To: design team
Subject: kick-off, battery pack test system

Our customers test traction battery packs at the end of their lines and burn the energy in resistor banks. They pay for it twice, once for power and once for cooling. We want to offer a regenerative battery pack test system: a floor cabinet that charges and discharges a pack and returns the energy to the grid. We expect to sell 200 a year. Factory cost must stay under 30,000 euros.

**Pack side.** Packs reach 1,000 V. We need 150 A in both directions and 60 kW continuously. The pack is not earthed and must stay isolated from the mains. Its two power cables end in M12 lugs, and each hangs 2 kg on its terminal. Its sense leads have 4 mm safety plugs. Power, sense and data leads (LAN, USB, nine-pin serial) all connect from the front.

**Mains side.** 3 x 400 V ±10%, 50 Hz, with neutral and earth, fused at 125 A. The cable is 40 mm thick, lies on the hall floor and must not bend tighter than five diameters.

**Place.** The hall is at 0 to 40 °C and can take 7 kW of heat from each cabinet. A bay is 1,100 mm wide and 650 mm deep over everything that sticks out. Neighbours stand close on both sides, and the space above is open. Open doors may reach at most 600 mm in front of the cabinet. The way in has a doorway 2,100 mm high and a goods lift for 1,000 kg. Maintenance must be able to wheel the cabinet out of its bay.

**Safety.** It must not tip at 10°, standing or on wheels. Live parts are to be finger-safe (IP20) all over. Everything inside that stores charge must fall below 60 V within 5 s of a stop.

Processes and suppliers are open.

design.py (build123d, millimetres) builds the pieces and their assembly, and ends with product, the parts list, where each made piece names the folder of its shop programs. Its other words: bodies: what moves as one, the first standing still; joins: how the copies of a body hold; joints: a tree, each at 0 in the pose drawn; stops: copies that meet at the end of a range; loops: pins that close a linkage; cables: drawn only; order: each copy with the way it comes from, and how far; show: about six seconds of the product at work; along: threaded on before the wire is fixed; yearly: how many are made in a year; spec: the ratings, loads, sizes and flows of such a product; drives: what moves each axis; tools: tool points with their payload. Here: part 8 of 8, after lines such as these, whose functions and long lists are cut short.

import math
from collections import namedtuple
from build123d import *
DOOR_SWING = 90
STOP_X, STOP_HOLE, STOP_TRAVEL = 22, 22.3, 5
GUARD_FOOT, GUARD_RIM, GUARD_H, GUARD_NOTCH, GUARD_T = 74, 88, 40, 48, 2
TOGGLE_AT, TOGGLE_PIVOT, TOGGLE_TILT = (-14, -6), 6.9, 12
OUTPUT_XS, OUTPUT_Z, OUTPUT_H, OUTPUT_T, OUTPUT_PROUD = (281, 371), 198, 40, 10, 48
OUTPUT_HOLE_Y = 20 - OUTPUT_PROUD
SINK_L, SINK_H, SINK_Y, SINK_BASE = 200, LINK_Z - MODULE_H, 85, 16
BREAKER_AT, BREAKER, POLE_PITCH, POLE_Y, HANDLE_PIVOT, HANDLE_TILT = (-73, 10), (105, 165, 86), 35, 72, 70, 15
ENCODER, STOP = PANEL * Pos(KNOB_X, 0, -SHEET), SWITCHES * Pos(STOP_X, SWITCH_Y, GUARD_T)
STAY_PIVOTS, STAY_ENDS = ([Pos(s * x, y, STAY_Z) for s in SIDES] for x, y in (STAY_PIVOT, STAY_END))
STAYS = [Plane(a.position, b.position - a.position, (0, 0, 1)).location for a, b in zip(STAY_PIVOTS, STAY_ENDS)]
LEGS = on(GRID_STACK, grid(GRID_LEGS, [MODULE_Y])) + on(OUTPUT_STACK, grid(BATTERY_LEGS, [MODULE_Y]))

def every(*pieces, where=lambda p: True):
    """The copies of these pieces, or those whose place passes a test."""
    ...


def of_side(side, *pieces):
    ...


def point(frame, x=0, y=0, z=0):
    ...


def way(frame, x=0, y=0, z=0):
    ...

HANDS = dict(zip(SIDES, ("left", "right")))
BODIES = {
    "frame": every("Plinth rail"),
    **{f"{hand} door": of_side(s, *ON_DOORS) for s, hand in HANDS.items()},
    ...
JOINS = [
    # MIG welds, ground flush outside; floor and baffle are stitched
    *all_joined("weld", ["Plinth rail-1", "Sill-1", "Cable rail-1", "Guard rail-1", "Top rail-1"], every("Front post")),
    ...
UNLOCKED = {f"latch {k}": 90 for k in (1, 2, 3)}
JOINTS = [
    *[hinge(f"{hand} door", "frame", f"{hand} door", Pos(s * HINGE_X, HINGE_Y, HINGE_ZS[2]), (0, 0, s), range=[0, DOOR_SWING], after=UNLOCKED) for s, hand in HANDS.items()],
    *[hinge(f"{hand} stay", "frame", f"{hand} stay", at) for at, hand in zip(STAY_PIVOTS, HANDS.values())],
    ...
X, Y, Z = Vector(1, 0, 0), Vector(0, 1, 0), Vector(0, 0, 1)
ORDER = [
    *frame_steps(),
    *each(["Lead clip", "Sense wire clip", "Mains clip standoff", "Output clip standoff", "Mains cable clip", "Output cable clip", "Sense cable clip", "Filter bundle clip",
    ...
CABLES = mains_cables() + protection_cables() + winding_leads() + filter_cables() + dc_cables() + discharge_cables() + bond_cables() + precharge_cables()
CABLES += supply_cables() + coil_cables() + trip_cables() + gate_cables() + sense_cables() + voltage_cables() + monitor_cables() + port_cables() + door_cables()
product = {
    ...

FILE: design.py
    "bodies": BODIES,
    "joins": JOINS,
    "joints": JOINTS,
    "loops": [{"type": "slot", "between": [f"{hand} stay", f"{hand} door"], "at": point(end), "axis": Z, "along": way(stay, x=1)} for hand, end, stay in zip(HANDS.values(), STAY_ENDS, STAYS)],
    "stops": [{"joint": f"{hand} door", "at": DOOR_SWING, "between": of_side(s, "Stay end screw", "Door stay")} for s, hand in HANDS.items()],
    "drives": [{"joint": f"fan {k}", "by": [f"Fan motor frame-{k}", f"Fan rotor-{k}"], "rated": 0.1, "peak": 0.2, "speed": 18000, "brake": False} for k in (1, 2, 3, 4)],
    # Each output bar carries the hanging end of a battery cable.
    "tools": [{"on": f"Output bar-{k}", "at": [x, OUTPUT_HOLE_Y, OUTPUT_Z], "payload_kg": 2} for k, x in enumerate(OUTPUT_XS, 1)],
    "cables": CABLES,
    "order": ORDER,
    "show": [
        {"light": True, "seconds": 0.4},
        {"move": {"knob": 360}, "seconds": 0.6},
        {"move": UNLOCKED, "seconds": 0.4},
        {"move": {"left door": DOOR_SWING, "right door": DOOR_SWING}, "seconds": 1.6},
        {"move": {f"fan {k}": 1440 for k in (1, 2, 3, 4)}, "seconds": 1.4, "steady": True},
        {"move": {"breaker handle": 2 * HANDLE_TILT}, "seconds": 0.4},
        {"move": {"left door": 0, "right door": 0}, "seconds": 1.2},
        {"move": {**dict.fromkeys(UNLOCKED, 0), "emergency stop": STOP_TRAVEL, "toggle": 2 * TOGGLE_TILT}, "seconds": 0.5},
    ],
    # The depth is that over the slats: the stop guard and the rear castors' pads make it 580
    # Volts and amps are those of the output; the mains are 3 x 400 V.
    # IP20 holds with the output shroud on and the pack's cables, 13 or thicker, in the tray's holes
    "spec": {
        "size": [1000, 500, 1830], "grams": 900000, "volts": 1000, "amps": 150, "hz": 50, "ka": 10, "watts": 60000, "watts_lost": 6000,
        "cooling": "AF", "ip": 20, "ambient": 40, "celsius": [0, 40],
        "mates": [*[[bar, "lug M12"] for bar in every("Output bar")], ["DIN rail-1", "DIN rail"], ["Main contactor-1", "DIN foot"],
                  ["Switch slat-1", "22 mm hole", point(STOP, z=-GUARD_T), way(STOP, z=1)], ["Mains gland-1", "gland M63"],
                  ["IGBT module-1", "module 62"], ["Grid heat sink-1", "sink 62", point(LEGS[1], z=SINK_H), -Y],
                  ["Output heat sink-1", "sink 62", point(LEGS[3], z=SINK_H), -Y], ["Mains lug-1", "lug M8"]],
    },
}
